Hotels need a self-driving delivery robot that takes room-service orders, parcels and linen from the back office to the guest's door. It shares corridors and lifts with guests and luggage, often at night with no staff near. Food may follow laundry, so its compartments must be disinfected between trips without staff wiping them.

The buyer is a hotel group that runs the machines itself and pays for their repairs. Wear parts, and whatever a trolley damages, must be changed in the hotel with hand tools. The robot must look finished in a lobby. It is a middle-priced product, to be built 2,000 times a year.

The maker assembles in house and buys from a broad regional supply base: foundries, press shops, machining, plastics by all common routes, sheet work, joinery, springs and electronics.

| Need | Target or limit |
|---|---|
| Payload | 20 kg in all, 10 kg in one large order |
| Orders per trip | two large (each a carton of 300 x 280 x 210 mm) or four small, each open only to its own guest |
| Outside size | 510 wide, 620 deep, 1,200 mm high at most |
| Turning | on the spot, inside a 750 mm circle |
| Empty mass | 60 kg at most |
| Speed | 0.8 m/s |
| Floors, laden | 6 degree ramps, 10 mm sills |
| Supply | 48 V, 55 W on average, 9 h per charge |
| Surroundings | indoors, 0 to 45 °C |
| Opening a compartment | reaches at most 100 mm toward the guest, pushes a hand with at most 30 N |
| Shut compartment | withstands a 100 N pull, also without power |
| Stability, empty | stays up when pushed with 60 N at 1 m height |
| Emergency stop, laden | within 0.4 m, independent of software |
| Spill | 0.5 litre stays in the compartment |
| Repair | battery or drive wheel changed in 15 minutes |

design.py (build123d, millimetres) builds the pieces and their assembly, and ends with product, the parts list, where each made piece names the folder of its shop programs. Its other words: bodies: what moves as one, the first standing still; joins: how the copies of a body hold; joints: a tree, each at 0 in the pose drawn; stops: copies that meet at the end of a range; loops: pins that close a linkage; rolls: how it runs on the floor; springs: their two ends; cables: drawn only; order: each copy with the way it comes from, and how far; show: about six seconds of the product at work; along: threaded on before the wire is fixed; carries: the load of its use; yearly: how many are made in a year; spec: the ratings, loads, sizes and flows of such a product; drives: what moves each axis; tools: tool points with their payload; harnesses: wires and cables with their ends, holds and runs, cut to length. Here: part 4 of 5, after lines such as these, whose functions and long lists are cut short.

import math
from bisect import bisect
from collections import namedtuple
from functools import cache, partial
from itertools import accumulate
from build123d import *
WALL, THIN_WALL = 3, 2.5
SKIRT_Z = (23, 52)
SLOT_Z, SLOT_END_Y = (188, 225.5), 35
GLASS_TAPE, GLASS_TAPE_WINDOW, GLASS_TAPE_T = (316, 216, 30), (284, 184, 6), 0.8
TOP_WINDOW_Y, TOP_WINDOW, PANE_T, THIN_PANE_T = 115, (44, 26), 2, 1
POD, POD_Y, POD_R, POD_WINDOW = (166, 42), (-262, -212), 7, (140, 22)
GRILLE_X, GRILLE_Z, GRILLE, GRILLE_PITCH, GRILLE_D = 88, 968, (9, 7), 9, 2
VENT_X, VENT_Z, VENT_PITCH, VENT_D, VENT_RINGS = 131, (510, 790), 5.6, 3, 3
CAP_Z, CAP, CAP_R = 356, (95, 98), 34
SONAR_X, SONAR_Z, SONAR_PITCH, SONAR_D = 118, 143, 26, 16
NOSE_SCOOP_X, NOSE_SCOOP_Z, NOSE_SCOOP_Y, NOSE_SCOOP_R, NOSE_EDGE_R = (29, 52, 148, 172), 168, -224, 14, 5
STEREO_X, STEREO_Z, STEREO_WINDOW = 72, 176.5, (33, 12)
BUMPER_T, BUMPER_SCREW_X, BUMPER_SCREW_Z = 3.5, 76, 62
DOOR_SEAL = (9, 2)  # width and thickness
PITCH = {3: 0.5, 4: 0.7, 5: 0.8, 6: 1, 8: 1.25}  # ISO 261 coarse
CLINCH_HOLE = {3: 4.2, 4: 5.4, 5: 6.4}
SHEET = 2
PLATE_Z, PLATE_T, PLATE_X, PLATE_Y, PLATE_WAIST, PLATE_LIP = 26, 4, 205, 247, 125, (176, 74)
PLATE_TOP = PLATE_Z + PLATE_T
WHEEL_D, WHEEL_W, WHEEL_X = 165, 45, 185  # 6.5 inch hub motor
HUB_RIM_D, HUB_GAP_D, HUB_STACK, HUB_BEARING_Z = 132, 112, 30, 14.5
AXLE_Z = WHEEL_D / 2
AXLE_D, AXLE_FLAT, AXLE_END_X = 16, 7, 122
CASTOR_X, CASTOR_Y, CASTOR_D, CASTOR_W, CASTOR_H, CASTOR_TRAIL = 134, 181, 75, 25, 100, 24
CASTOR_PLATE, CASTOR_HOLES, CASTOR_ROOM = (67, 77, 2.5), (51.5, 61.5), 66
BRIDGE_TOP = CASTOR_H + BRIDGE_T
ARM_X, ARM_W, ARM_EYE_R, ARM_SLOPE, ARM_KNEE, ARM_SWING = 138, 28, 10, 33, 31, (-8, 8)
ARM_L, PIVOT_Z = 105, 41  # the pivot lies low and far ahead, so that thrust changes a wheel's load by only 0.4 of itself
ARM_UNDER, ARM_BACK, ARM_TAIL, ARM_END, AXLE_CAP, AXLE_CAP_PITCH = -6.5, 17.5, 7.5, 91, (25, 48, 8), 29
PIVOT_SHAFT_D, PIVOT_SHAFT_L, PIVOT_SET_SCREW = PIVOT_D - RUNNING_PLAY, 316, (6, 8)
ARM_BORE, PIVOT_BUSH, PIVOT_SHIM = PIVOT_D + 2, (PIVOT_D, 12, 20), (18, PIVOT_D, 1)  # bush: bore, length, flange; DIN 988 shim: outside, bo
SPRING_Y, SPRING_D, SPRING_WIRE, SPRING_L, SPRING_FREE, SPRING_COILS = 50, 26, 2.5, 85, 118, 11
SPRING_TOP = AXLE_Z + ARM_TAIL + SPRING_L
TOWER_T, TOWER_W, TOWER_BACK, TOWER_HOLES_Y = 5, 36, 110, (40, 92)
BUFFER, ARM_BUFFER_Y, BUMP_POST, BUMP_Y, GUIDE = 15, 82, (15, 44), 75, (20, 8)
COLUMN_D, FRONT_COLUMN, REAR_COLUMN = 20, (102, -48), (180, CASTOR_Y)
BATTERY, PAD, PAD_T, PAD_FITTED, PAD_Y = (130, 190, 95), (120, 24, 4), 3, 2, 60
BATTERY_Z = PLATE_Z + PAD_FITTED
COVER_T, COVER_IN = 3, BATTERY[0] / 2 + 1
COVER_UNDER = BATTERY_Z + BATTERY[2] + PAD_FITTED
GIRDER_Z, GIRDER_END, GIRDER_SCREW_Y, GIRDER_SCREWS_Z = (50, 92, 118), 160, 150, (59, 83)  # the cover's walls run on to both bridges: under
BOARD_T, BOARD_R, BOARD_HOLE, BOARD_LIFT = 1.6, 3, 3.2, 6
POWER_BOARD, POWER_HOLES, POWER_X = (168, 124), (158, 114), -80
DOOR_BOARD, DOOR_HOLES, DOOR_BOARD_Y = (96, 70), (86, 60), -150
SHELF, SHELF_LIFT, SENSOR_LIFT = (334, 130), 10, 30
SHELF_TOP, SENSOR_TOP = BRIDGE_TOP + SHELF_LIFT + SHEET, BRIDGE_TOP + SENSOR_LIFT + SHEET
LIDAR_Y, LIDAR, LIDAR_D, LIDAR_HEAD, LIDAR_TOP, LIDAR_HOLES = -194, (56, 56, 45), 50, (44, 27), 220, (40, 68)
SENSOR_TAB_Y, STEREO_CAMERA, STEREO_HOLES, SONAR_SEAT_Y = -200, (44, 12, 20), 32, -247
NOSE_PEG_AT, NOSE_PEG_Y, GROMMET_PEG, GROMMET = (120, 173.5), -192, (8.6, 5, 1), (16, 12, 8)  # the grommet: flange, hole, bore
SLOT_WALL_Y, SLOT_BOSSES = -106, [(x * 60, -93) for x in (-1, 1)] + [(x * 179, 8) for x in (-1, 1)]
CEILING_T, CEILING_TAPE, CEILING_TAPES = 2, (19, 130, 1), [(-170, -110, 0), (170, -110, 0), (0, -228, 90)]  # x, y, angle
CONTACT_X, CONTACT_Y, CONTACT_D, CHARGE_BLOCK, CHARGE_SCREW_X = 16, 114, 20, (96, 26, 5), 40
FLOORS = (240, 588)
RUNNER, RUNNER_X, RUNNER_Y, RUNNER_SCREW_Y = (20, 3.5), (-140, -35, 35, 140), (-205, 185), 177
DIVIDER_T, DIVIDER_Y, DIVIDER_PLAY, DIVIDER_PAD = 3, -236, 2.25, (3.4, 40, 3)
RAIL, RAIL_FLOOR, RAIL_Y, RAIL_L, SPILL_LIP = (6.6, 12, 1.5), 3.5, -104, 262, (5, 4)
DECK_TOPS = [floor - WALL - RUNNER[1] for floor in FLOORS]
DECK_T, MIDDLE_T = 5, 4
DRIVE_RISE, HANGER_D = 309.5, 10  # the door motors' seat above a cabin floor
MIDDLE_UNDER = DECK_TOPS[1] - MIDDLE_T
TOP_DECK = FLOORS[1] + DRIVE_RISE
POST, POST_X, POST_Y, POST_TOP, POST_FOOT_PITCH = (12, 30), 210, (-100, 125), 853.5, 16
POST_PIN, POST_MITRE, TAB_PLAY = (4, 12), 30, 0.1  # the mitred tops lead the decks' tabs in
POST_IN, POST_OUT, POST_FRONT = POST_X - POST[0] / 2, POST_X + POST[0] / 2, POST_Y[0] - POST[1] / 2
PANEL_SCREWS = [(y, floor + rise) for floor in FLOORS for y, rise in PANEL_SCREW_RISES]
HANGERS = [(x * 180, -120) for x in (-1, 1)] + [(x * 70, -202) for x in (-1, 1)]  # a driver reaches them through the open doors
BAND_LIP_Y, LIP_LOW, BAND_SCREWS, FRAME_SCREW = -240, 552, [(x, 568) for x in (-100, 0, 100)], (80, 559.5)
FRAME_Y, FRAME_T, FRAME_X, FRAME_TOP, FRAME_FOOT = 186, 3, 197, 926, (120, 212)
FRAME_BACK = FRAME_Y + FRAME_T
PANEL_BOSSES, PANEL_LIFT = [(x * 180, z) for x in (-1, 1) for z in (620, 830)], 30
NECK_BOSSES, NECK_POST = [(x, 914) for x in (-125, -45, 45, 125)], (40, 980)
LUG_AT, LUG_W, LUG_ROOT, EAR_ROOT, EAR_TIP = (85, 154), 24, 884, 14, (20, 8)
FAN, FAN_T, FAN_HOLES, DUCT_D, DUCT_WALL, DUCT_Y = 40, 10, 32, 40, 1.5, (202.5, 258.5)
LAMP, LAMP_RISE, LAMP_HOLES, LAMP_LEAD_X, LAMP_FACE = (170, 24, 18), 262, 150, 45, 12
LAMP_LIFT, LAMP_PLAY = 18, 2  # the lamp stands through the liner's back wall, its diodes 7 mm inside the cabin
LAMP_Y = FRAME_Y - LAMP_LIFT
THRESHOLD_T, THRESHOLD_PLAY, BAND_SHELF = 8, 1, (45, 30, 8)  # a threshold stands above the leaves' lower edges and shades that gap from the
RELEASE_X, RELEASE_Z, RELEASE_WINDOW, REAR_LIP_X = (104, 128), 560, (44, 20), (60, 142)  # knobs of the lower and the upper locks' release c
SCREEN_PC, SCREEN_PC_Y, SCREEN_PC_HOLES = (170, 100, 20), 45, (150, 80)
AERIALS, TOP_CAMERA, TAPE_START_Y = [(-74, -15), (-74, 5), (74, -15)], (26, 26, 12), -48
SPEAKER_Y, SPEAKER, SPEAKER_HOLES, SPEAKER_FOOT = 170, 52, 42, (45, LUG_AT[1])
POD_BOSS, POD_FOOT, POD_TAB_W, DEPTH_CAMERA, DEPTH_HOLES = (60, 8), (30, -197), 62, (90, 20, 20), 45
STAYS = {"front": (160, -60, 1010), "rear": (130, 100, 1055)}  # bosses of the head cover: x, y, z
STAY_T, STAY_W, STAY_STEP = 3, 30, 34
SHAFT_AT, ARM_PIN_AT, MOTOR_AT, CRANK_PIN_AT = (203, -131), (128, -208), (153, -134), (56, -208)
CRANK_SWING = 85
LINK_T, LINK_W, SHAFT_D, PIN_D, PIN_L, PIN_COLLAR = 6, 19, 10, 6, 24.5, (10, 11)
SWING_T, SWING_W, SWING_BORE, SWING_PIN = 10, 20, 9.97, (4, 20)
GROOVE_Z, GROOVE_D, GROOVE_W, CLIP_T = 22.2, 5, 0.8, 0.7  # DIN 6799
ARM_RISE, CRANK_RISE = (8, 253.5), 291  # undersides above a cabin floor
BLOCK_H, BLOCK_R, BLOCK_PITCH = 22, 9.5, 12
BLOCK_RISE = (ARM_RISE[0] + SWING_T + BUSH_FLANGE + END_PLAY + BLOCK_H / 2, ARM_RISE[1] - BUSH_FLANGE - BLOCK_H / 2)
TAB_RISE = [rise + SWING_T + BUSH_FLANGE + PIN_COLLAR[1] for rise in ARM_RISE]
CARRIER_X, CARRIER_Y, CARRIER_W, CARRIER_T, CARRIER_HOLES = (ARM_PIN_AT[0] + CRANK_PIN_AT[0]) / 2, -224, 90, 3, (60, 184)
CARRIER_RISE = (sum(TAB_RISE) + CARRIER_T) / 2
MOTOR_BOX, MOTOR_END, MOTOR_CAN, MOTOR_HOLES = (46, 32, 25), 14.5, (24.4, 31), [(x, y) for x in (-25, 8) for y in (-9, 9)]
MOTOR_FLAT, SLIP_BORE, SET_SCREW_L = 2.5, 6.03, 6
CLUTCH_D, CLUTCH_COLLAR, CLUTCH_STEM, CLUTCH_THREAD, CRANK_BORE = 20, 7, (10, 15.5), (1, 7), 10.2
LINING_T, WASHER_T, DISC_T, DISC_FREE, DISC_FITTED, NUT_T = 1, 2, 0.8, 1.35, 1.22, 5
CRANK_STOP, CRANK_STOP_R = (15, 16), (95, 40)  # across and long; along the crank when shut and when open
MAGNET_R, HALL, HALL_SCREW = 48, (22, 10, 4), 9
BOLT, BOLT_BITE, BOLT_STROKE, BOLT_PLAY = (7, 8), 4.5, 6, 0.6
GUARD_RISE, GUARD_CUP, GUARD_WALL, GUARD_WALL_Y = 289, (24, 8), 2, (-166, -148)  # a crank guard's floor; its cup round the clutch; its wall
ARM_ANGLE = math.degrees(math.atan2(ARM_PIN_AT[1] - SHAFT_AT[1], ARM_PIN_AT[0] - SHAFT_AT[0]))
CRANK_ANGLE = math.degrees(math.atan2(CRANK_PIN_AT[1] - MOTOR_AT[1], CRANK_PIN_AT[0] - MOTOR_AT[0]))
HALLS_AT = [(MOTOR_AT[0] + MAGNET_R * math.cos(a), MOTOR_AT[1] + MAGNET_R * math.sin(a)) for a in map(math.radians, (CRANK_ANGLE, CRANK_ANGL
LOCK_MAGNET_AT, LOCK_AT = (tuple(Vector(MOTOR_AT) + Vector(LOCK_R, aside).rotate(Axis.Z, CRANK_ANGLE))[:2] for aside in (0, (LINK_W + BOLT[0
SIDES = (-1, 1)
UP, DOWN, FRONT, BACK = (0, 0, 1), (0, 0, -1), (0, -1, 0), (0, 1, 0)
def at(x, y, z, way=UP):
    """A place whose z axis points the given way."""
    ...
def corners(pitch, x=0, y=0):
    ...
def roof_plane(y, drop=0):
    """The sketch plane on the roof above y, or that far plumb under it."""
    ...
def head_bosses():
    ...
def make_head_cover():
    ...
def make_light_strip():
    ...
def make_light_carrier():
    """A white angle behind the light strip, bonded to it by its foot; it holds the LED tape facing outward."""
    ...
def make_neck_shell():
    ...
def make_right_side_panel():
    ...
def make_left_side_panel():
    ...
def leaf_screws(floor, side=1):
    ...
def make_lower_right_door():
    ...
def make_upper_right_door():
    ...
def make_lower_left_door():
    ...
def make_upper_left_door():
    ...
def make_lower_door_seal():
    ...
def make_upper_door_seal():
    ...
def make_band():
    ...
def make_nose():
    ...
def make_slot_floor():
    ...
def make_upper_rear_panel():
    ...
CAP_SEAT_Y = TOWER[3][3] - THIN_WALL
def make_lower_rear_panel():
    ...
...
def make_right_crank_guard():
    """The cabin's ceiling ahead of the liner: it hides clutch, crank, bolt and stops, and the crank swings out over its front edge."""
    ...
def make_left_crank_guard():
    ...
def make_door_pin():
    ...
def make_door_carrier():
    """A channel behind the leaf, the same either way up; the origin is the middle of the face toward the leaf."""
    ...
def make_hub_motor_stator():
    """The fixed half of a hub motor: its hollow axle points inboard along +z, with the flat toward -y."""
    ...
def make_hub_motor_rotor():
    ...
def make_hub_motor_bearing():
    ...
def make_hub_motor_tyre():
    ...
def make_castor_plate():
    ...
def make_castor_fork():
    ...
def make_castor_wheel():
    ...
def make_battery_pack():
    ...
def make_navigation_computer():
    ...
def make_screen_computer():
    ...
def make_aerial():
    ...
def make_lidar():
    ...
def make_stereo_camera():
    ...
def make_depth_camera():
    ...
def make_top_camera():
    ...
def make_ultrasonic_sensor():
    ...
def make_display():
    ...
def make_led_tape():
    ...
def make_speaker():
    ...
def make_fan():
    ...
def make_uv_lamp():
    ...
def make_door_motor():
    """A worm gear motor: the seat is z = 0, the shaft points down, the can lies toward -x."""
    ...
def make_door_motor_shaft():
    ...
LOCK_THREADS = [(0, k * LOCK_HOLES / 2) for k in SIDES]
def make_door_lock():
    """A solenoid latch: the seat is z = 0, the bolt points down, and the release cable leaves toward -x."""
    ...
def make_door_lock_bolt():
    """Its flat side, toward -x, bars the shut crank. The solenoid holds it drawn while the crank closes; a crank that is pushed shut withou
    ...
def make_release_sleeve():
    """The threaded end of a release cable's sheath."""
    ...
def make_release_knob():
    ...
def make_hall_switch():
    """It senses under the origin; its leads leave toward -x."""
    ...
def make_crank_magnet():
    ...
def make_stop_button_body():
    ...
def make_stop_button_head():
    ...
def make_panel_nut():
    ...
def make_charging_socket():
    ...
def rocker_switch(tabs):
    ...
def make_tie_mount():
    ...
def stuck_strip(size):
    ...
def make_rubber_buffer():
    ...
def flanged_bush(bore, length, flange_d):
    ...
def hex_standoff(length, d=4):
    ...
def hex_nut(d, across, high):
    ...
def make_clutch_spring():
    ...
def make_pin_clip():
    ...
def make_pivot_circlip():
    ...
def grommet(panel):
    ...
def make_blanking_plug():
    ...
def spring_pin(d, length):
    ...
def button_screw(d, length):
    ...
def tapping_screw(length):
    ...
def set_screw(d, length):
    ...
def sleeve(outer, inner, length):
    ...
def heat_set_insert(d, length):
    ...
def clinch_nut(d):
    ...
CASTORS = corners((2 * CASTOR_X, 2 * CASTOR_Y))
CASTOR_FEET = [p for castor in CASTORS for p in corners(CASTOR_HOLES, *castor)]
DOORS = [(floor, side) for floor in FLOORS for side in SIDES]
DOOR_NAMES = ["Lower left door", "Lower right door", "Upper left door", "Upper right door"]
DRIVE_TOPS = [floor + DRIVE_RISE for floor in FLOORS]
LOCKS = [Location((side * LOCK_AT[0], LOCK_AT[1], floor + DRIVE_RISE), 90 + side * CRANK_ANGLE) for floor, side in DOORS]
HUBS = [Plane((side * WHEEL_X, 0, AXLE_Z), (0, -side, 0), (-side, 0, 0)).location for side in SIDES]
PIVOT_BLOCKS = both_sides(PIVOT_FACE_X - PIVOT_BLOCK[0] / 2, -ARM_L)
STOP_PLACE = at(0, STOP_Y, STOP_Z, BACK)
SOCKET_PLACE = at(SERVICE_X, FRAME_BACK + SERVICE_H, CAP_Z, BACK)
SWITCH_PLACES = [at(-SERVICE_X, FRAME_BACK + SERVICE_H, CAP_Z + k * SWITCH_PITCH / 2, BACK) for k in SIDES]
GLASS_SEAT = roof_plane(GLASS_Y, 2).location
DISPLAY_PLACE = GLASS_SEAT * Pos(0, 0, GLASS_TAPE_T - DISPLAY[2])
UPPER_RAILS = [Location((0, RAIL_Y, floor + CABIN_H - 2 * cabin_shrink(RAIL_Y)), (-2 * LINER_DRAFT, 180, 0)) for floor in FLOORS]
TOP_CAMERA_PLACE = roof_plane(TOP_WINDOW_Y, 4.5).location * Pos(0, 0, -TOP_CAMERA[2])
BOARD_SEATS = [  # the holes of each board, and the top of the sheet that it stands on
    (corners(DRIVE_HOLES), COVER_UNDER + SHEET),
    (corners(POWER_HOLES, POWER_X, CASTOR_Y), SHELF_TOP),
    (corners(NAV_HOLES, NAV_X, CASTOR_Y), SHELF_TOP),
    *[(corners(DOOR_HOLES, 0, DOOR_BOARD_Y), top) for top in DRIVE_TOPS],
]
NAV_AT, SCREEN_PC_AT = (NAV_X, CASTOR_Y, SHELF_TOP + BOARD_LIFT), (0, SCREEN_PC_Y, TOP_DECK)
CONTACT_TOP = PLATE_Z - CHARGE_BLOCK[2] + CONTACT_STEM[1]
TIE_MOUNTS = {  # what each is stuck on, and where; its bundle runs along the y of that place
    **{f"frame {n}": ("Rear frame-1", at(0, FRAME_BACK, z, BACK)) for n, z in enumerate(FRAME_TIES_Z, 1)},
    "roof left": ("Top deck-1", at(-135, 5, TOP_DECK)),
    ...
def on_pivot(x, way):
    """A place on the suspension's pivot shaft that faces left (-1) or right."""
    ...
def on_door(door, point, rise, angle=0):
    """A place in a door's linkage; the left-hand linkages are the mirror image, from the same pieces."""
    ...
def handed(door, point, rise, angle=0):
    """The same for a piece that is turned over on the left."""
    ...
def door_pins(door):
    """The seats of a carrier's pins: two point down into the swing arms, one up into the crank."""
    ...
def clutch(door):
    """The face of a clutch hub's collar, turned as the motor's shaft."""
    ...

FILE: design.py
def under_cranks(drop):
    return [on_door(door, MOTOR_AT, CRANK_RISE - drop) * Rot(180, 0, 0) for door in DOORS]


def crank_stops(rise):
    return [on_door(door, point, rise) for door in DOORS for point in CRANK_STOPS_AT]


FASTENERS = {
    "Castor screw": ("ISO7380 M8x16 thread lock", level(CASTOR_FEET, CASTOR_H - CASTOR_PLATE[2], DOWN)),
    "Castor nut": ("ISO4032 M8", level(CASTOR_FEET, BRIDGE_TOP)),
    "Chassis screw": ("ISO7380 M5x10 thread lock", level(BRIDGE_FEET + TOWER_FEET, PLATE_Z, DOWN)),
    "Pivot block screw": ("ISO7380 M6x12 thread lock", level(PIVOT_FEET, PLATE_Z, DOWN)),
    "Axle screw": ("ISO7380 M6x20 thread lock", level(corners((2 * ARM_X, AXLE_CAP_PITCH)), AXLE_Z - AXLE_FLAT - AXLE_CAP[2], DOWN)),
    "Guide screw": ("ISO7380 M6x20", level(both_sides(ARM_X, SPRING_Y), AXLE_Z + ARM_UNDER, DOWN) + level(both_sides(ARM_X, SPRING_Y) + both_sides(ARM_X, BUMP_Y), SPRING_TOP + TOWER_T)),
    "Column screw": ("ISO7380 M6x16 thread lock", level(both_sides(*FRONT_COLUMN), PLATE_Z, DOWN) + level(both_sides(*REAR_COLUMN), CASTOR_H, DOWN)
                     + level(both_sides(*FRONT_COLUMN) + both_sides(*REAR_COLUMN), DECK_TOPS[0])),
    "Charging block screw": ("ISO7380 M4x10", level(both_sides(CHARGE_SCREW_X, CONTACT_Y), PLATE_Z - CHARGE_BLOCK[2], DOWN)),
    "Contact screw": ("ISO7380 M4x6", level(both_sides(CONTACT_X, CONTACT_Y), CONTACT_TOP + 0.8)),
    "Battery cover screw": ("ISO7380 M5x8 thread lock", level(COVER_FEET, PLATE_TOP + COVER_T)),
    "Girder screw": ("ISO7380 M6x10 thread lock", [p for end in SIDES for p in girder_screws(end * GIRDER_SCREW_Y)]),
    "Battery tray screw": ("ISO7380 M4x8", level(TRAY_FEET, PLATE_Z - SHEET, DOWN)),
    "Shelf screw": ("ISO7380 M4x8", level(SENSOR_FEET, SENSOR_TOP) + level(SHELF_FEET, SHELF_TOP)),
    "Board standoff": ("STANDOFF M3x8", [p for holes, top in BOARD_SEATS for p in level(holes, top - SHEET)]),
    "Board screw": ("ISO7380 M3x6", [p for k, (holes, top) in enumerate(BOARD_SEATS) for p in level(holes, top + BOARD_LIFT + (SHEET if k == 2 else BOARD_T))]),
    "Lidar nut": ("CLINCH M3", level(corners(LIDAR_HOLES, 0, LIDAR_Y), SENSOR_TOP - SHEET, DOWN)),
    "Lidar screw": ("ISO7380 M3x8", level(corners(LIDAR_HOLES, 0, LIDAR_Y), SENSOR_TOP + 4)),
    "Camera screw": ("ISO7380 M3x6", upright(STEREO_SCREWS, SENSOR_TAB_Y + SHEET) + DEPTH_SCREWS),
    "Post screw": ("ISO7380 M5x16 thread lock", level(POST_FEET, DECK_TOPS[0] - DECK_T, DOWN)),
    "Slot screw": ("ISO7380 M4x8", level(SLOT_BOSSES, DECK_TOPS[0] - DECK_T - THIN_WALL, DOWN)),
    "Middle deck nut": ("CLINCH M5", middle_tab_holes(TAB_OUT - MIDDLE_T, -1)),
    "Middle deck screw": ("ISO7380 M5x20 thread lock", middle_tab_holes(POST_OUT, 1)),
    "Deck screw": ("ISO7380 M5x12 thread lock", top_tab_holes()),
    "Band screw": ("TAPPING 3.5x13", upright(BAND_SCREWS, BAND_LIP_Y + MIDDLE_T)),
    "Hanger screw": ("ISO7380 M4x10 thread lock", level(HANGERS, DRIVE_TOPS[0] - SHEET, DOWN) + level(HANGERS, DECK_TOPS[1])),
    "Motor screw": ("ISO7380 M3x6 thread lock", [p for top in DRIVE_TOPS for p in level(MOTOR_FEET, top - SHEET, DOWN)]),
    "Lock screw": ("ISO7380 M3x6 thread lock", [p for top in DRIVE_TOPS for p in level(LOCK_FEET, top - SHEET, DOWN)]),
    "Crank stop washer": ("ISO7093 M4", crank_stops(DRIVE_RISE)),
    "Crank stop screw": ("ISO7380 M4x12", crank_stops(DRIVE_RISE + 1)),
    "Clutch washer": ("ISO7089 M10", under_cranks(0)),
    "Clutch nut": ("ISO4035 M10x1 thread lock", under_cranks(WASHER_T + DISC_FITTED)),
    "Hall nut": ("CLINCH M3", [p for top in DRIVE_TOPS for p in level(HALL_FEET, top - SHEET, DOWN)]),
    "Hall screw": ("ISO7380 M3x8", [p for top in DRIVE_TOPS for p in level(HALL_FEET, top + HALL[2])]),
    "Guard nut": ("CLINCH M4", [p for top in DRIVE_TOPS for p in level(GUARD_FEET, top)]),
    "Guard screw": ("ISO7380 M4x8", [p for top in DRIVE_TOPS for p in level(GUARD_FEET, top - SHEET - GUARD_WALL, DOWN)]),
    "Bush block screw": ("ISO7380 M4x35", [at(side * POST_X, POST_FRONT + POST[1], floor + rise + k * BLOCK_PITCH / 2, BACK) for floor, side in DOORS for rise in BLOCK_RISE for k in SIDES]),

    "Pin screw": ("ISO7380 M4x8 thread lock", [p * Rot(180, 0, 0) * Pos(0, 0, CARRIER_T) for door in DOORS for p in door_pins(door)]),
    "Leaf insert": ("INSERT M4x8", [p for floor, side in DOORS for p in upright(leaf_screws(floor, side), CARRIER_Y)]),
    "Leaf screw": ("ISO7380 M4x10", [p for floor, side in DOORS for p in upright(leaf_screws(floor, side), CARRIER_Y + CARRIER_T)]),
    "Side panel screw": ("TAPPING 3.5x19", [at(side * POST_IN, y, z, (-side, 0, 0)) for side in SIDES for y, z in PANEL_SCREWS]),
    "Pod insert": ("INSERT M4x8", upright(POD_SCREWS, POD_Y[1])),
    "Pod screw": ("ISO7380 M4x8", upright(POD_SCREWS, POD_Y[1] + SHEET)),
    "Foot nut": ("CLINCH M4", level(BRACKET_FEET, TOP_DECK + SHEET) + level(STAY_FEET, TOP_DECK + STAY_T)),
    "Top deck screw": ("ISO7380 M4x8", level(BRACKET_FEET + STAY_FEET, TOP_DECK - SHEET, DOWN)),
    "Computer screw": ("ISO7380 M3x6", level(corners(SCREEN_PC_HOLES, 0, SCREEN_PC_Y), TOP_DECK - SHEET, DOWN)),
    "Speaker nut": ("CLINCH M3", upright(SPEAKER_SCREWS, SPEAKER_Y - SHEET, FRONT)),
    "Speaker screw": ("ISO7380 M3x6", upright(SPEAKER_SCREWS, SPEAKER_Y + 2)),
    "Stay screw": ("TAPPING 3.5x13", [p * Pos(0, 0, STAY_T) for p in head_bosses()]),
    "Clinch nut": ("CLINCH M4", level(RUNNER_FEET, MIDDLE_UNDER, DOWN) + upright(both_sides(*FRAME_SCREW), FRAME_Y - MIDDLE_T, FRONT)
                   + upright(WELLS + SERVICE_FEET, FRAME_Y, FRONT) + level(both_sides(*LUG_AT), TOP_DECK + SHEET)),
    "Runner screw": ("ISO7380 M4x10", [p for top in DECK_TOPS for p in level(RUNNER_FEET, top + RUNNER[1])]),
    "Frame screw": ("ISO7380 M4x8", level(both_sides(*FRAME_FOOT), DECK_TOPS[0] + FRAME_T) + level(both_sides(*LUG_AT), TOP_DECK - FRAME_T, DOWN)),
    "Lip screw": ("ISO7380 M4x10", upright(both_sides(*FRAME_SCREW), FRAME_BACK)),
    "Neck screw": ("TAPPING 3.5x13", upright(NECK_BOSSES, FRAME_Y, FRONT)),
    "Panel insert": ("INSERT M4x8", upright(PANEL_BOSSES, FRAME_BACK + PANEL_LIFT, FRONT)),
    "Panel screw": ("ISO7380 M4x8", upright(PANEL_BOSSES, FRAME_Y, FRONT)),
    "Fan screw": ("ISO7380 M3x16", upright(FAN_SCREWS, FRAME_BACK + FAN_T)),
    "Lamp screw": ("ISO7380 M3x8", upright(LAMP_SCREWS, FRAME_BACK)),
    "Service bracket screw": ("ISO7380 M4x8", upright(SERVICE_FEET, FRAME_BACK + SHEET)),
    "Rear panel screw": ("ISO7380 M4x8", upright(WELLS, FRAME_BACK + 2)),
    "Skirt screw": ("ISO7380 M4x8", level(SKIRT_FEET, SKIRT_Z[0], DOWN)),
    "Bumper screw": ("ISO7380 M4x30", [p for end in SIDES for p in upright(both_sides(BUMPER_SCREW_X, BUMPER_SCREW_Z), end * bumper_face_y(end), (0, end, 0))]),
}


def fasteners(name):
    """The copies of a standard fastener, modelled from its name."""
    standard, places = FASTENERS[name]
    kind, size = standard.split()[:2]
    d, _, length = size.lstrip("M").partition("x")
    piece = {
        "ISO7380": lambda: button_screw(int(d), int(length)),
        "TAPPING": lambda: tapping_screw(int(length)),
        "CLINCH": lambda: clinch_nut(int(d)),
        "STANDOFF": lambda: sleeve(CLINCH_HOLE[int(d)], int(d), int(length)),
        "INSERT": lambda: heat_set_insert(int(d), int(length)),
        "ISO4032": lambda: hex_nut(8, 13, 6.8),
        "ISO4035": lambda: hex_nut(10, 16, NUT_T),
        "ISO7089": lambda: sleeve(20, 10.5, WASHER_T),
        "ISO7093": lambda: sleeve(12, 4.3, 1),
    }[kind]()
    return copies(piece, places)


def copies(piece, places):
    return [place * piece for place in places]


if __name__ == "__main__":
    assembly = Compound(children=[
        Location() * make_bottom_plate(),  # Bottom plate-1
        *copies(make_castor_bridge(), [Pos(0, end * CASTOR_Y) for end in SIDES]),  # Castor bridge
        *copies(make_castor_plate(), level(CASTORS, CASTOR_H)),  # Castor plate
        *copies(make_castor_fork(), level(CASTORS, CASTOR_H)),  # Castor fork
        *copies(make_castor_wheel(), [at(x, y + CASTOR_TRAIL, CASTOR_D / 2, (1, 0, 0)) for x, y in CASTORS]),  # Castor wheel
        *copies(make_pivot_block(), level(PIVOT_BLOCKS, PLATE_TOP)),  # Pivot block
        on_pivot(0, 1) * make_pivot_shaft(),  # Pivot shaft-1
        *copies(set_screw(*PIVOT_SET_SCREW), level(PIVOT_BLOCKS, PIVOT_Z + PIVOT_SHAFT_D / 2 + PIVOT_SET_SCREW[1])),  # Pivot set screw
        *copies(make_suspension_arm(), [at(side * ARM_X, 0, AXLE_Z, (1, 0, 0)) for side in SIDES]),  # Suspension arm
        *copies(flanged_bush(*PIVOT_BUSH), [on_pivot(side * ARM_X + k * ARM_W / 2, k) for side in SIDES for k in SIDES]),  # Pivot bush
        *copies(sleeve(*PIVOT_SHIM), [on_pivot(side * PIVOT_SHIM_X, side) for side in SIDES]),  # Pivot shim
        *copies(make_pivot_circlip(), [on_pivot(side * CIRCLIP_X, side) for side in SIDES]),  # Pivot circlip
        *copies(make_axle_cap(), level(both_sides(ARM_X, 0), AXLE_Z - AXLE_FLAT - AXLE_CAP[2])),  # Axle cap
        *copies(make_hub_motor_stator(), HUBS),  # Hub motor stator
        *copies(make_hub_motor_rotor(), HUBS),  # Hub motor rotor
        *copies(make_hub_motor_bearing(), [hub * Pos(0, 0, k * HUB_BEARING_Z) for hub in HUBS for k in SIDES]),  # Hub motor bearing
        *copies(make_hub_motor_tyre(), HUBS),  # Hub motor tyre
        *copies(make_spring_tower(), level(both_sides(ARM_X, 0), 0)),  # Spring tower
        *copies(make_suspension_spring(), level(both_sides(ARM_X, SPRING_Y), SPRING_TOP - SPRING_L)),  # Suspension spring
        *copies(make_spring_guide(), [p for z in (AXLE_Z + ARM_TAIL, SPRING_TOP - GUIDE[1]) for p in level(both_sides(ARM_X, SPRING_Y), z)]),  # Spring guide
        *copies(make_bump_post(), level(both_sides(ARM_X, BUMP_Y), SPRING_TOP - BUMP_POST[1])),  # Bump post
        *copies(make_rubber_buffer(), level(both_sides(ARM_X, ARM_BUFFER_Y), AXLE_Z + ARM_TAIL) + level(both_sides(ARM_X, BUMP_Y), PLATE_TOP + TOWER_T)),  # Rubber buffer
        *copies(make_front_column(), level(both_sides(*FRONT_COLUMN), PLATE_TOP)),  # Front column
        *copies(make_rear_column(), level(both_sides(*REAR_COLUMN), BRIDGE_TOP)),  # Rear column
        Location((0, CONTACT_Y, PLATE_Z - CHARGE_BLOCK[2])) * make_charging_block(),  # Charging block-1
        *copies(make_charging_contact(), level(both_sides(CONTACT_X, CONTACT_Y), PLATE_Z - CHARGE_BLOCK[2])),  # Charging contact
        Location() * make_battery_tray(),  # Battery tray-1
        *copies(make_battery_pad(), [Pos(0, end * PAD_Y, z) for z in (PLATE_Z, COVER_UNDER - PAD_T) for end in SIDES]),  # Battery pad
        Location((0, 0, BATTERY_Z)) * make_battery_pack(),  # Battery pack-1
        Location((0, 0, PLATE_TOP)) * make_battery_cover(),  # Battery cover-1
        Location((0, 0, COVER_UNDER + SHEET + BOARD_LIFT)) * make_drive_board(),  # Drive board-1
        *copies(hex_standoff(SHELF_LIFT), level(SHELF_FEET, BRIDGE_TOP)),  # Shelf standoff
        Location((0, CASTOR_Y, SHELF_TOP - SHEET)) * make_electronics_shelf(),  # Electronics shelf-1
        Location((POWER_X, CASTOR_Y, SHELF_TOP + BOARD_LIFT)) * make_power_board(),  # Power board-1
        Location(NAV_AT) * make_navigation_computer(),  # Navigation computer-1
        *copies(hex_standoff(SENSOR_LIFT), level(SENSOR_FEET, BRIDGE_TOP)),  # Bracket standoff
        Location() * make_sensor_bracket(),  # Sensor bracket-1
        *copies(grommet(SHEET), upright(both_sides(*NOSE_PEG_AT), SENSOR_TAB_Y, FRONT)),  # Nose grommet
        *copies(grommet(PLATE_T), panel_grommets()),  # Panel grommet
        Location((0, LIDAR_Y, SENSOR_TOP)) * make_lidar(),  # Lidar-1
        *copies(make_stereo_camera(), upright(both_sides(STEREO_X, STEREO_Z), SENSOR_TAB_Y, FRONT)),  # Stereo camera
        Location() * make_nose(),  # Nose-1
        *copies(make_stereo_window(), upright(both_sides(STEREO_X, STEREO_Z), NOSE_SCOOP_Y, FRONT)),  # Stereo window
        *copies(make_ultrasonic_sensor(), upright(both_sides(SONAR_X, SONAR_Z), SONAR_SEAT_Y, FRONT)),  # Ultrasonic sensor
        Location() * make_lower_deck(),  # Lower deck-1
        Location((0, 0, SLOT_Z[1])) * make_slot_ceiling(),  # Slot ceiling-1
        *copies(stuck_strip(CEILING_TAPE), [Location((x, y, SLOT_Z[1] + CEILING_T), angle) for x, y, angle in CEILING_TAPES]),  # Ceiling tape
        Location() * make_slot_floor(),  # Slot floor-1
        *copies(make_front_post(), POST_PLACES[:2]),  # Front post
        *copies(make_rear_post(), POST_PLACES[2:]),  # Rear post
        *copies(spring_pin(*POST_PIN), level(POSTS, DECK_TOPS[0] - DECK_T + 1)),  # Post pin
        Location() * make_middle_deck(),  # Middle deck-1
        Location() * make_band(),  # Band-1
        *copies(make_hanger(), level(HANGERS, DRIVE_TOPS[0])),  # Hanger
        Location((0, 0, DRIVE_TOPS[0] - SHEET)) * make_door_drive_plate(),  # Door drive plate-1
        Location() * make_top_deck(),  # Top deck-1
        *copies(make_door_board(), [Pos(0, DOOR_BOARD_Y, top + BOARD_LIFT) for top in DRIVE_TOPS]),  # Door board
        *copies(make_door_motor(), [on_door(door, MOTOR_AT, DRIVE_RISE) for door in DOORS]),  # Door motor
        *copies(make_door_motor_shaft(), [on_door(door, MOTOR_AT, DRIVE_RISE, CRANK_ANGLE + 90 - 90 * door[1]) for door in DOORS]),  # Door motor shaft
        *copies(make_door_lock(), LOCKS),  # Door lock
        *copies(make_door_lock_bolt(), LOCKS),  # Door lock bolt
        *copies(make_release_sleeve(), upright(RELEASES, FRAME_Y)),  # Release sleeve
        *copies(make_release_knob(), upright(RELEASES, FRAME_Y)),  # Release knob
        *copies(make_left_crank_guard(), [Pos(0, 0, floor) for floor in FLOORS]),  # Left crank guard
        *copies(make_right_crank_guard(), [Pos(0, 0, floor) for floor in FLOORS]),  # Right crank guard
        *copies(make_hall_switch(), [on_door(door, point, DRIVE_RISE) for door in DOORS for point in HALLS_AT]),  # Hall switch
        *copies(make_crank_stop(), crank_stops(DRIVE_RISE - SHEET - CRANK_STOP[1])),  # Crank stop
        *copies(make_clutch_hub(), [clutch(door) * Rot(0, 180, 0) for door in DOORS]),  # Clutch hub
        *copies(set_screw(4, SET_SCREW_L), [clutch(door) * at(0, MOTOR_FLAT + SET_SCREW_L, CLUTCH_COLLAR / 2, BACK) for door in DOORS]),  # Clutch set screw
        *copies(sleeve(CLUTCH_D, CLUTCH_STEM[0] + 0.2, LINING_T), [on_door(door, MOTOR_AT, CRANK_RISE + LINK_T) for door in DOORS]),  # Clutch lining
        *copies(make_clutch_spring(), under_cranks(WASHER_T)),  # Clutch spring
        *copies(make_door_crank(), [on_door(door, MOTOR_AT, CRANK_RISE, CRANK_ANGLE) for door in DOORS]),  # Door crank
        *copies(make_crank_magnet(), [on_door(door, point, CRANK_RISE) for door in DOORS for point in (HALLS_AT[0], LOCK_MAGNET_AT)]),  # Crank magnet
        *copies(flanged_bush(PIN_D, 6, 12), [on_door(door, CRANK_PIN_AT, CRANK_RISE) * Rot(180, 0, 0) for door in DOORS]),  # Crank bush
        *copies(make_bush_block(), [handed(door, SHAFT_AT, rise) for door in DOORS for rise in BLOCK_RISE]),  # Bush block
        *copies(flanged_bush(SHAFT_D, 10, 18), [on_door(door, SHAFT_AT, rise) * at(0, 0, k * BLOCK_H / 2, (0, 0, k)) for door in DOORS for k, rise in zip(SIDES, BLOCK_RISE)]),  # Shaft bush
        *copies(make_door_shaft(), [on_door(door, SHAFT_AT, ARM_RISE[0], ARM_ANGLE) for door in DOORS]),  # Door shaft
        *copies(make_swing_arm(), [on_door(door, SHAFT_AT, rise, ARM_ANGLE) for door in DOORS for rise in ARM_RISE]),  # Swing arm
        *copies(spring_pin(*SWING_PIN), [on_door(door, SHAFT_AT, rise, ARM_ANGLE) * at(0, -SWING_PIN[1] / 2, SWING_T / 2, BACK) for door in DOORS for rise in ARM_RISE]),  # Arm pin
        *copies(flanged_bush(PIN_D, 10, 12), [on_door(door, ARM_PIN_AT, rise + SWING_T) for door in DOORS for rise in ARM_RISE]),  # Arm bush
        *copies(make_door_pin(), [p for door in DOORS for p in door_pins(door)]),  # Door pin
        *copies(make_pin_clip(), [on_door(door, ARM_PIN_AT, rise - GROOVE_Z - GROOVE_W, 90) for door in DOORS for rise in TAB_RISE]),  # Pin clip
        *copies(make_door_carrier(), [Pos(side * CARRIER_X, CARRIER_Y, floor + CARRIER_RISE) for floor, side in DOORS]),  # Door carrier
        Location() * make_lower_left_door(),  # Lower left door-1
        Location() * make_lower_right_door(),  # Lower right door-1
        Location() * make_upper_left_door(),  # Upper left door-1
        Location() * make_upper_right_door(),  # Upper right door-1
        *copies(make_lower_door_seal(), level(both_sides(DOOR_SEAL[0] / 2, 0), 0)),  # Lower door seal
        *copies(make_upper_door_seal(), level(both_sides(DOOR_SEAL[0] / 2, 0), 0)),  # Upper door seal
        Location() * make_left_side_panel(),  # Left side panel-1
        Location() * make_right_side_panel(),  # Right side panel-1
        *copies(make_cabin_liner(), [Pos(0, 0, floor) for floor in FLOORS]),  # Cabin liner
        *copies(make_blanking_plug(), [Pos(0, 0, floor) * place for floor in FLOORS for place in access_holes()]),  # Blanking plug
        *copies(make_threshold(), [Location((0, 0, top + THRESHOLD_T / 2), (0, 90 - 90 * side, 0)) for top in DECK_TOPS for side in SIDES]),  # Threshold
        *copies(make_liner_runner(), [Pos(x, 0, top) for top in DECK_TOPS for x in RUNNER_X]),  # Liner runner
        *copies(make_spill_lip(), [Pos(0, 0, floor) for floor in FLOORS]),  # Spill lip
        *copies(make_divider_rail(), [p for floor, upper in zip(FLOORS, UPPER_RAILS) for p in (Pos(0, RAIL_Y, floor), upper)]),  # Divider rail
        *copies(stuck_strip(DIVIDER_PAD), [rail * Pos(0, RAIL_L - 28, RAIL_FLOOR) for rail in UPPER_RAILS]),  # Divider pad
        *copies(make_divider(), [Pos(0, 0, floor) for floor in FLOORS]),  # Divider
        *copies(make_fan_gasket(), [p for floor in FLOORS for p in upright(both_sides(VENT_X, floor + GRILLE_RISE), FRAME_Y, FRONT)]),  # Fan gasket
        Location(SCREEN_PC_AT) * make_screen_computer(),  # Screen computer-1
        *copies(make_aerial(), [Pos(x, SCREEN_PC_Y + y, TOP_DECK + SCREEN_PC[2]) for x, y in AERIALS]),  # Aerial
        Location() * make_pod_bracket(),  # Pod bracket-1
        DEPTH_PLACE * make_depth_camera(),  # Depth camera-1
        POD_PLACE * make_camera_pod(),  # Camera pod-1
        POD_PLACE * pod_chin(THIN_PANE_T).location * make_pod_window(),  # Pod window-1
        Location() * make_speaker_bracket(),  # Speaker bracket-1
        *copies(make_speaker(), upright(both_sides(GRILLE_X, GRILLE_Z), SPEAKER_Y)),  # Speaker
        *copies(make_front_head_stay(), level(both_sides(*STAYS["front"][:2]), TOP_DECK)),  # Front head stay
        *copies(make_rear_head_stay(), [p * Rot(0, 0, 180) for p in level(both_sides(*STAYS["rear"][:2]), TOP_DECK)]),  # Rear head stay
        Location() * make_head_cover(),  # Head cover-1
        GLASS_SEAT * make_glass_tape(),  # Glass tape-1
        GLASS_SEAT * Pos(0, 0, GLASS_TAPE_T) * make_cover_glass(),  # Cover glass-1
        DISPLAY_PLACE * make_display(),  # Display-1
        roof_plane(TOP_WINDOW_Y, PANE_T).location * make_top_window(),  # Top window-1
        TOP_CAMERA_PLACE * make_top_camera(),  # Top camera-1
        Location() * make_light_strip(),  # Light strip-1
        Location() * make_light_carrier(),  # Light carrier-1
        Location() * make_led_tape(),  # LED tape-1
        Location() * make_rear_frame(),  # Rear frame-1
        *copies(make_fan(), upright(FANS, FRAME_BACK)),  # Fan
        *copies(make_duct_seal(), upright(FANS, FRAME_BACK + FAN_T)),  # Duct seal
        *copies(make_uv_lamp(), upright(LAMPS, LAMP_Y, FRONT)),  # UV lamp
        *copies(hex_standoff(LAMP_LIFT, 3), upright(LAMP_SCREWS, LAMP_Y)),  # Lamp standoff
        at(0, FRAME_BACK, CAP_Z, BACK) * make_service_bracket(),  # Service bracket-1
        SWITCH_PLACES[0] * rocker_switch(2),  # Main switch-1
        SWITCH_PLACES[1] * rocker_switch(3),  # Freewheel switch-1
        SOCKET_PLACE * make_charging_socket(),  # Charging socket-1

        SOCKET_PLACE * Pos(0, 0, -SHEET) * make_panel_nut(),  # Charging socket nut-1
        *copies(make_tie_mount(), [place for _, place in TIE_MOUNTS.values()]),  # Tie mount
        Location() * make_neck_shell(),  # Neck shell-1
        STOP_PLACE * make_stop_button_body(),  # Emergency stop body-1
        STOP_PLACE * make_stop_button_head(),  # Emergency stop head-1
        STOP_PLACE * Pos(0, 0, -WALL) * make_panel_nut(),  # Emergency stop nut-1
        Location() * make_upper_rear_panel(),  # Upper rear panel-1
        *copies(hex_standoff(PANEL_LIFT), upright(PANEL_BOSSES, FRAME_BACK + PANEL_LIFT, FRONT)),  # Panel standoff
        Location() * make_lower_rear_panel(),  # Lower rear panel-1
        *copies(make_fan_duct(), upright(FANS, DUCT_Y[0])),  # Fan duct
        at(0, CAP_SEAT_Y, CAP_Z, BACK) * make_service_cap(),  # Service cap-1
        Location() * make_left_skirt(),  # Left skirt-1
        Location() * make_right_skirt(),  # Right skirt-1
        Location() * make_front_bumper(),  # Front bumper-1
        Location() * make_rear_bumper(),  # Rear bumper-1
        Location() * make_front_left_corner_cap(),  # Front left corner cap-1
        Location() * make_front_right_corner_cap(),  # Front right corner cap-1
        Location() * make_rear_left_corner_cap(),  # Rear left corner cap-1
        Location() * make_rear_right_corner_cap(),  # Rear right corner cap-1
        Location() * make_front_safety_edge(),  # Front safety edge-1
        Location() * make_rear_safety_edge(),  # Rear safety edge-1
        *fasteners("Castor screw"),  # Castor screw
        *fasteners("Castor nut"),  # Castor nut
        *fasteners("Chassis screw"),  # Chassis screw
        *fasteners("Pivot block screw"),  # Pivot block screw
        *fasteners("Axle screw"),  # Axle screw
        *fasteners("Guide screw"),  # Guide screw
        *fasteners("Column screw"),  # Column screw
        *fasteners("Charging block screw"),  # Charging block screw
        *fasteners("Contact screw"),  # Contact screw
        *fasteners("Battery cover screw"),  # Battery cover screw
        *fasteners("Girder screw"),  # Girder screw
        *fasteners("Battery tray screw"),  # Battery tray screw
        *fasteners("Shelf screw"),  # Shelf screw
        *fasteners("Board standoff"),  # Board standoff
        *fasteners("Board screw"),  # Board screw
        *fasteners("Lidar nut"),  # Lidar nut
        *fasteners("Lidar screw"),  # Lidar screw
        *fasteners("Camera screw"),  # Camera screw
        *fasteners("Post screw"),  # Post screw
        *fasteners("Slot screw"),  # Slot screw
        *fasteners("Middle deck nut"),  # Middle deck nut
        *fasteners("Middle deck screw"),  # Middle deck screw
        *fasteners("Deck screw"),  # Deck screw
        *fasteners("Band screw"),  # Band screw
        *fasteners("Hanger screw"),  # Hanger screw
        *fasteners("Motor screw"),  # Motor screw
        *fasteners("Lock screw"),  # Lock screw
        *fasteners("Crank stop washer"),  # Crank stop washer
        *fasteners("Crank stop screw"),  # Crank stop screw
        *fasteners("Clutch washer"),  # Clutch washer
        *fasteners("Clutch nut"),  # Clutch nut
        *fasteners("Hall nut"),  # Hall nut
        *fasteners("Hall screw"),  # Hall screw
        *fasteners("Guard nut"),  # Guard nut
        *fasteners("Guard screw"),  # Guard screw
        *fasteners("Bush block screw"),  # Bush block screw
        *fasteners("Pin screw"),  # Pin screw
        *fasteners("Leaf insert"),  # Leaf insert
        *fasteners("Leaf screw"),  # Leaf screw
        *fasteners("Side panel screw"),  # Side panel screw
        *fasteners("Pod insert"),  # Pod insert
        *fasteners("Pod screw"),  # Pod screw
        *fasteners("Foot nut"),  # Foot nut
        *fasteners("Top deck screw"),  # Top deck screw
        *fasteners("Computer screw"),  # Computer screw
        *fasteners("Speaker nut"),  # Speaker nut
        *fasteners("Speaker screw"),  # Speaker screw
        *fasteners("Stay screw"),  # Stay screw
        *fasteners("Clinch nut"),  # Clinch nut
        *fasteners("Runner screw"),  # Runner screw
        *fasteners("Frame screw"),  # Frame screw
        *fasteners("Lip screw"),  # Lip screw
        *fasteners("Neck screw"),  # Neck screw
        *fasteners("Panel insert"),  # Panel insert
        *fasteners("Panel screw"),  # Panel screw
        *fasteners("Fan screw"),  # Fan screw
        *fasteners("Lamp screw"),  # Lamp screw
        *fasteners("Service bracket screw"),  # Service bracket screw
        *fasteners("Rear panel screw"),  # Rear panel screw
        *fasteners("Skirt screw"),  # Skirt screw
        *fasteners("Bumper screw"),  # Bumper screw
    ])

# ---------------------------------------------------------------- pieces, bodies and order


def each(name, *numbers):
    """Names of copies: the numbers given, or every copy of a fastener."""
    return [f"{name}-{n}" for n in numbers or range(1, len(FASTENERS[name][1]) + 1)]


def batch(name, size, *which):
    """Names of the copies in the given batches, counted from 0."""
    return [f"{name}-{k * size + n + 1}" for k in which or [0] for n in range(size)]


def put(names, way=UP, travel=40):
    return {"put": [names] if isinstance(names, str) else names, "from": list(way), "travel": travel}


def group(name, first, *steps):
    return {"group": name, "steps": [{"put": [first]}, *steps]}


def made(material, finish, *names):
    return {name: {"folder": name.lower().replace(" ", "_").replace("-", "_"), "material": material, "finish": finish} for name in names}


def bought(what, material, finish, grams, *threads):
    return {"bought": what, "material": material, "finish": finish, "grams": grams, **({"threads": list(threads)} if threads else {})}


def thread(d, start, end, male=False, point=(0, 0), pitch=None):
    return {"male": male, "d": d, "pitch": pitch or PITCH[d], "from": [*point, start], "to": [*point, end]}


def tapped(points, depth):
    return [thread(3, 0, depth, point=p) for p in points]


HUB_MOTOR = "6.5 inch brushless hub servo motor 48 V 150 W, 5 N m rated, 13 N m peak, Hall sensors and 4096 count encoder"
CASTOR = "quiet 3 inch plate castor, 100 high, 24 trail, ball bearing, 75 kg"
DOOR_MOTOR = "worm gear motor 12 V 6 rpm, 1.5 N m, 46 x 32, shaft 6 mm, with suppression capacitors"
DOOR_LOCK = "solenoid latch 12 V 4 W, sprung shut, 6 mm stroke, holds 300 N, with an emergency release by Bowden cable and pull knob, and a 1 A contact that closes only while its bolt is out and a magnet is near"
STOP_BUTTON = "latching mushroom emergency stop switch with guard collar, for a 16 mm hole, 2 NC, 3 A"
SOCKET = "GX16 panel socket, 2 pins, 125 V 7 A"
TOUCHSCREEN = "11.6 inch 1080p touch display 12 V 6 W, bonded to a black cover glass"
SCREEN_COMPUTER = "Android panel computer 12 V 8 W with audio amplifier, terminated CAN, Wi-Fi, 4G and three aerials"
WHITE, BLACK = "#f1f2f0 plastic", "#17181a plastic"

PIECES = {
    **made("PC-ABS", WHITE, *DOOR_NAMES, "Left side panel", "Right side panel", "Head cover", "Neck shell", "Upper rear panel", "Lower rear panel", "Service cap", "Nose", "Slot floor", "Light carrier"),
    **made("PC-ABS", BLACK, "Band"),
    **made("PC-ABS", "#8d9094 plastic", "Camera pod"),
    **made("acrylic", "#a9a8b8 plastic", "Light strip"),
    **made("ABS", BLACK, "Left skirt", "Right skirt"),
    **made("ABS", "#2b2d31 plastic", "Front bumper", "Rear bumper"),
    **made("ABS", "#1f2340 plastic", "Front left corner cap", "Front right corner cap", "Rear left corner cap", "Rear right corner cap"),
    **made("ABS", WHITE, "Slot ceiling"),
    **made("ASA", "#c9cbcc plastic", "Cabin liner", "Divider", "Divider rail", "Liner runner", "Threshold", "Left crank guard", "Right crank guard"),
    **made("ABS", "grey plastic", "Fan duct"),
    **made("acrylic", "#0c0d10 plastic", "Pod window", "Top window", "Stereo window"),  # black to the eye, clear to infrared
    **made("foam", "black rubber", "Fan gasket", "Duct seal", "Battery pad", "Glass tape"),
    **made("mild steel S235", "zinc steel", "Bottom plate", "Castor bridge", "Spring tower", "Pivot block", "Axle cap"),
    **made("galvanised steel DX51D", "zinc steel", "Battery tray", "Sensor bracket", "Pod bracket", "Speaker bracket", "Front head stay", "Rear head stay"),
    **made("aluminium 5052-H32", "aluminium", "Lower deck", "Middle deck", "Top deck", "Door drive plate", "Rear frame", "Service bracket", "Battery cover",
           "Electronics shelf", "Swing arm", "Door crank", "Door carrier"),
    **made("aluminium 6061-T6", "aluminium", "Suspension arm", "Front column", "Rear column", "Front post", "Rear post", "Hanger"),
    **made("aluminium 6063-T6", "aluminium", "Bush block"),
    **made("stainless steel 303", "stainless steel", "Door shaft", "Door pin", "Clutch hub"),
    **made("spring steel", "blackened steel", "Suspension spring"),
    **made("steel C45", "blackened steel", "Pivot shaft"),
    **made("acetal (POM)", "black plastic", "Spring guide", "Bump post", "Charging block", "Crank stop"),
    **made("brass C360", "nickel", "Charging contact"),
    **made("FR4", "green", "Drive board", "Power board", "Door board"),
    **{name: {"bought": standard} for name, (standard, _) in FASTENERS.items()},
    "Crank stop washer": bought("large washer M4, 4.3 x 12 x 1, ISO 7093", "steel", "zinc steel", 0.8),
    **dict.fromkeys(("Leaf insert", "Pod insert", "Panel insert"), bought("knurled brass heat-set insert M4 x 8, for a 5.6 mm hole", "brass", "brass", 0.85, thread(4, 0, -8))),
    "Clutch set screw": {"bought": "ISO4026 M4x6 thread lock"},
    "Clutch lining": bought("friction washer 20 x 10.2 x 1, resin-bonded lining", "phenolic laminate", "brown plastic", 0.4),
    "Clutch spring": {**bought("disc spring DIN 2093 B, 20 x 10.2 x 0.8, 748 N", "spring steel 51CrV4", "blackened steel", 1.46), "flexible": True},
    "Pin clip": {"bought": "DIN6799 5"},
    "Post pin": bought("slotted spring pin 4 x 12, ISO 8752", "spring steel", "blackened steel", 0.7),
    "Arm pin": bought("slotted spring pin 4 x 20, ISO 8752, stainless", "stainless steel", "stainless steel", 1.2),
    "Pivot set screw": {"bought": "ISO4026 M6x8 thread lock"},
    "Pivot shim": bought("shim ring 12 x 18 x 1, steel, DIN 988", "steel strip, cold rolled", "steel", 1.11),
    "Pivot circlip": {**bought("shaft circlip DIN 471 12 x 1, groove 11.5 x 1.1", "spring steel", "blackened steel", 0.5), "flexible": True},  # spread over the shaft's end with pliers
    "Nose grommet": bought("push-in rubber grommet for a 12 mm hole, 12 x 8, 2 mm panel", "rubber", "black rubber", 0.8),
    "Panel grommet": bought("push-in rubber grommet for a 12 mm hole, 12 x 8, 4 mm panel", "rubber", "black rubber", 0.95),
    "Crank magnet": {"bought": "MAGNET 6x6"},
    "Hub motor stator": bought(HUB_MOTOR, "steel", "steel", 1350),
    "Hub motor rotor": bought(HUB_MOTOR, "aluminium", "dark grey paint", 1100),
    "Hub motor bearing": bought(HUB_MOTOR, "steel", "steel", 30),
    "Hub motor tyre": bought(HUB_MOTOR, "rubber", "black rubber", 390),
    "Castor plate": bought(CASTOR, "zinc steel", "zinc steel", 153),
    "Castor fork": bought(CASTOR, "zinc steel", "zinc steel", 194),
    "Castor wheel": bought(CASTOR, "rubber", "grey", 87),
    "Pivot bush": bought("flanged plain bush 12 x 14 x 12, flange 20, plastic", "filled pa6 with solid lubricant", "dark grey plastic", 0.94),
    "Shaft bush": bought("flanged plain bush 10 x 12 x 10, flange 18, plastic", "filled pa6 with solid lubricant", "dark grey plastic", 0.71),
    "Arm bush": bought("flanged plain bush 6 x 8 x 10, flange 12, plastic", "filled pa6 with solid lubricant", "dark grey plastic", 0.4),
    "Crank bush": bought("flanged plain bush 6 x 8 x 6, flange 12, plastic", "filled pa6 with solid lubricant", "dark grey plastic", 0.28),
    "Rubber buffer": bought("rubber stop buffer 15 x 15, one M4 stud", "rubber", "black rubber", 7, thread(4, 0, -8, True)),
    "Shelf standoff": bought("hexagon standoff M4 x 10, male and female", "brass", "nickel", 3.5, thread(4, 0, -6, True), thread(4, SHELF_LIFT, SHELF_LIFT - 8)),
    "Lamp standoff": bought("hexagon standoff M3 x 18, male and female", "brass", "nickel", 3.9, thread(3, 0, -6, True), thread(3, LAMP_LIFT, LAMP_LIFT - 8)),
    **dict.fromkeys(("Bracket standoff", "Panel standoff"),
                    bought("hexagon standoff M4 x 30, male and female", "brass", "nickel", 10, thread(4, 0, -6, True), thread(4, SENSOR_LIFT, SENSOR_LIFT - 8))),
    "Battery pack": bought("lithium-ion battery pack 48 V 12 Ah with protection board and thermistor", "cells in a plastic case", "#27539b plastic", 4000),
    "Navigation computer": bought("fanless navigation computer 12 V 12 W with inertial sensor, CAN, Ethernet and USB", "aluminium", "black paint", 480),
    "Screen computer": bought(SCREEN_COMPUTER, "aluminium", "black paint", 380, *tapped(corners(SCREEN_PC_HOLES), 6),
                              *[thread(6, SCREEN_PC[2], SCREEN_PC[2] - 6, point=p, pitch=0.7) for p in AERIALS]),
    "Aerial": bought(SCREEN_COMPUTER, "plastic", "black plastic", 7, thread(6, 0, -5, True, pitch=0.7)),
    "Lidar": bought("planar lidar 270 degrees, 25 m, 12 V 3 W", "plastic", "black plastic", 190),
    "Stereo camera": bought("infrared stereo camera module, USB, 5 V 1.5 W", "aluminium", "black paint", 22, *tapped(both_sides(STEREO_HOLES / 2, 0), 6)),
    "Depth camera": bought("infrared depth camera, 87 x 58 degrees, USB, 5 V 2 W", "aluminium", "black paint", 65, *tapped(both_sides(DEPTH_HOLES / 2, 0), 6)),
    "Top camera": bought("infrared ceiling camera module, USB, 5 V 1 W", "plastic", "black plastic", 10),
    "Ultrasonic sensor": bought("ultrasonic range sensor, two 16 mm transducers, 5 V", "ABS", "black plastic", 14),
    "Display": bought(TOUCHSCREEN, "steel", "steel", 420),
    "Cover glass": bought(TOUCHSCREEN, "glass", "#1b2028 paint", 245),
    "LED tape": {**bought("LED tape 8 mm, 12 V 2 W, self-adhesive", "silicone", "white plastic", 18), "flexible": True},
    "Speaker": bought("2 inch voice speaker 4 ohm 5 W, square frame", "zinc steel", "blackened steel", 106),
    "Fan": bought("axial fan 40 x 40 x 10, 12 V 1 W, 11 m3/h", "pbt, glass-filled", "black plastic", 17),
    "UV lamp": bought("UV-C LED lamp bar 12 V 3 W, 45 degree corner profile", "aluminium", "aluminium", 80, *tapped(both_sides(LAMP_HOLES / 2, 0), 7)),
    "Door motor": bought(DOOR_MOTOR, "zinc alloy", "zinc alloy", 147, *tapped(MOTOR_HOLES, 5)),
    "Door motor shaft": bought(DOOR_MOTOR, "steel", "steel", 8.6),
    "Door lock": bought(DOOR_LOCK, "zinc steel", "zinc steel", 36, *tapped(LOCK_THREADS, 5)),
    "Door lock bolt": bought(DOOR_LOCK, "steel", "steel", 12),
    "Release sleeve": bought(DOOR_LOCK, "brass", "nickel", 3.7, thread(6, 0, -12, True)),
    "Release knob": bought(DOOR_LOCK, "pa6", "red plastic", 1.4),
    "Hall switch": bought("Hall end position sensor, flange mount, 3 to 24 V, 4 mT, three leads", "plastic", "black plastic", 3),
    "Emergency stop body": bought(STOP_BUTTON, "pa6", "#d9b23a plastic", 13, thread(16, -9.5, -0.5, True, pitch=1)),
    "Emergency stop head": bought(STOP_BUTTON, "pa6", "red plastic", 6),
    "Emergency stop nut": bought(STOP_BUTTON, "pa6", "grey plastic", 1.5, thread(16, -4, 0, pitch=1)),
    "Charging socket": bought(SOCKET, "zinc alloy", "nickel", 10, thread(16, -10, -0.5, True, pitch=1)),
    "Charging socket nut": bought(SOCKET, "zinc alloy", "nickel", 3, thread(16, -4, 0, pitch=1)),
    "Main switch": {"bought": "SWITCH rocker"},
    "Freewheel switch": bought("snap-in changeover rocker switch for a 19.2 x 12.9 cut-out, 6 A, three 4.8 mm tabs", "pa6", "black plastic", 5),
    "Blanking plug": bought("silicone blanking plug for an 11 mm hole, 3 mm panel", "silicone", "#c9cbcc plastic", 0.5),
    "Ceiling tape": bought("double-sided acrylic foam tape 19 x 1, 130 long", "foam", "grey", 1.8),
    "Divider pad": bought("self-adhesive EPDM foam strip 3.4 x 3, 40 long", "foam", "black rubber", 0.07),
    "Lower door seal": bought("self-adhesive EPDM foam strip 9 x 2, 330 long", "foam", "black rubber", 0.9),
    "Upper door seal": bought("self-adhesive EPDM foam strip 9 x 2, 327 long", "foam", "black rubber", 0.9),
    "Spill lip": bought("self-adhesive silicone strip 5 x 4, 570 long", "silicone", "#c9cbcc plastic", 13),
    "Tie mount": bought("self-adhesive cable tie mount 19 x 19", "pa6", "white plastic", 0.8),
    "Front safety edge": bought("self-adhesive switching edge 12.5 x 15, 520 long, switches within 2 mm, 8.2k end resistor, two leads", "rubber", "black rubber", 72),
    "Rear safety edge": bought("self-adhesive switching edge 12.5 x 15, 480 long, switches within 2 mm, 8.2k end resistor, two leads", "rubber", "black rubber", 66),
}

SIDE_NAMES = ("left", "right")
CASTOR_NAMES = ("front left castor", "rear left castor", "front right castor", "rear right castor")
HEAD_STAYS = batch("Front head stay", 2) + batch("Rear head stay", 2)
POST_NAMES = batch("Front post", 2) + batch("Rear post", 2)
DOOR_SEALS = batch("Lower door seal", 2) + batch("Upper door seal", 2)
CLUTCH = ("Clutch hub", "Clutch set screw", "Clutch lining", "Clutch washer", "Clutch spring", "Clutch nut")
X_AXIS = (1, 0, 0)
BODIES, JOINTS, STOPS, LOOPS, SPRINGS, DRIVES, JOINS = {"chassis": ["Bottom plate-1"]}, [], [], [], [], [], []


def hinge(name, on, point, axis, swing=None):
    """The hinge that carries the body of the same name."""
    return {"name": name, "type": "hinge", "on": on, "moves": name, "at": list(point), "axis": list(axis), **({"range": list(swing)} if swing else {})}


def join(kind, names, to):
    JOINS.extend([name, to, kind] for name in names)


for k, (side, name) in enumerate(zip(SIDES, SIDE_NAMES)):
    n, arm, wheel = k + 1, f"{name} suspension", f"{name} wheel"
    BODIES[arm] = [f"Suspension arm-{n}", f"Axle cap-{n}", f"Hub motor stator-{n}", f"Rubber buffer-{n}", f"Spring guide-{n}", f"Guide screw-{n}",
                   *batch("Pivot bush", 2, k), *batch("Axle screw", 2, k)]
    BODIES[wheel] = [f"Hub motor rotor-{n}", f"Hub motor tyre-{n}", *batch("Hub motor bearing", 2, k)]
    JOINTS += [hinge(arm, "chassis", (side * ARM_X, -ARM_L, PIVOT_Z), X_AXIS, ARM_SWING),  # it drops below 0 only where the floor does
               hinge(wheel, arm, (side * WHEEL_X, 0, AXLE_Z), X_AXIS)]
    STOPS += [{"joint": arm, "at": ARM_SWING[0], "between": [f"Suspension arm-{n}", f"Rubber buffer-{n + 2}"]},
              {"joint": arm, "at": ARM_SWING[1], "between": [f"Rubber buffer-{n}", f"Bump post-{n}"]}]
    SPRINGS.append({"copy": f"Suspension spring-{n}", "from": [arm, [side * ARM_X, SPRING_Y, SPRING_TOP - SPRING_L]], "to": ["chassis", [side * ARM_X, SPRING_Y, SPRING_TOP]]})
    DRIVES.append({"joint": wheel, "by": [f"Hub motor stator-{n}", f"Hub motor rotor-{n}"], "rated": 5, "peak": 13, "speed": 556, "brake": False})
    join("press", batch("Pivot bush", 2, k), f"Suspension arm-{n}")

for n, ((x, y), name) in enumerate(zip(CASTORS, CASTOR_NAMES), 1):
    BODIES[name], BODIES[f"{name} wheel"] = [f"Castor fork-{n}"], [f"Castor wheel-{n}"]
    JOINTS += [hinge(name, "chassis", (x, y, CASTOR_H - 10), UP), hinge(f"{name} wheel", name, (x, y + CASTOR_TRAIL, CASTOR_D / 2), X_AXIS)]

for k, (door, leaf) in enumerate(zip(DOORS, DOOR_NAMES)):
    n, name, axis = k + 1, leaf.lower(), (0, 0, door[1])
    crank, arms, bolt, release = (f"{name} {part}" for part in ("crank", "arms", "bolt", "release"))
    BODIES[bolt] = [f"Door lock bolt-{n}"]
    BODIES[release] = [f"Release knob-{n}"]  # pulled, it lifts the bolt through its cable; the solenoid lifts the bolt without it, so the two joints are not coupled
    BODIES[crank] = [f"{piece}-{n}" for piece in ("Door crank", "Door motor shaft", "Crank bush", *CLUTCH)] + batch("Crank magnet", 2, k)  # above 1 N m the crank slips on its hub
    BODIES[arms] = [f"Door shaft-{n}", *(copy for piece in ("Swing arm", "Arm bush", "Arm pin") for copy in batch(piece, 2, k))]
    BODIES[name] = [f"{leaf}-1", DOOR_SEALS[k], f"Door carrier-{n}", *batch("Door pin", 3, k), *batch("Pin screw", 3, k), *batch("Pin clip", 2, k),
                    *batch("Leaf insert", 4, k), *batch("Leaf screw", 4, k)]
    JOINTS += [{"name": bolt, "type": "slide", "on": "chassis", "moves": bolt, "at": list(LOCKS[k].position), "axis": list(UP), "range": [0, BOLT_STROKE]},
               {"name": release, "type": "slide", "on": "chassis", "moves": release, "at": [RELEASES[k][0], FRAME_Y, RELEASE_Z], "axis": list(BACK), "range": [0, BOLT_STROKE]},
               {**hinge(crank, "chassis", on_door(door, MOTOR_AT, DRIVE_RISE).position, axis, (0, CRANK_SWING)), "after": {bolt: BOLT_STROKE}},
               hinge(arms, "chassis", on_door(door, SHAFT_AT, BLOCK_RISE[1]).position, axis),
               hinge(name, arms, on_door(door, ARM_PIN_AT, ARM_RISE[1] + SWING_T / 2).position, axis)]
    STOPS += [{"joint": crank, "at": swing, "between": [f"Door crank-{n}", stop]} for swing, stop in zip((0, CRANK_SWING), batch("Crank stop", 2, k))]
    LOOPS.append({"between": [name, crank], "at": list(on_door(door, CRANK_PIN_AT, CRANK_RISE + LINK_T / 2).position), "axis": list(axis)})
    DRIVES.append({"joint": crank, "by": [f"Door motor-{n}", f"Door motor shaft-{n}"], "rated": 1, "peak": 1, "speed": 30, "brake": False})  # as much as the clutch passes
    DRIVES.append({"joint": bolt, "by": [f"Door lock-{n}", f"Door lock bolt-{n}"], "rated": 1, "peak": 2, "speed": 100, "brake": False})
    join("glue", [DOOR_SEALS[k]], f"{leaf}-1")
    join("press", batch("Leaf insert", 4, k), f"{leaf}-1")  # melted in with a hot tip
    join("press", [f"Crank bush-{n}"], f"Door crank-{n}")
    join("glue", batch("Crank magnet", 2, k), f"Door crank-{n}")
    for m in (2 * k + 1, 2 * k + 2):
        join("press", [f"Arm bush-{m}"], f"Swing arm-{m}")
        join("press", [f"Arm pin-{m}"], f"Swing arm-{m}")
        join("press", [f"Arm pin-{m}"], f"Door shaft-{n}")
        join("press", [f"Shaft bush-{m}"], f"Bush block-{m}")
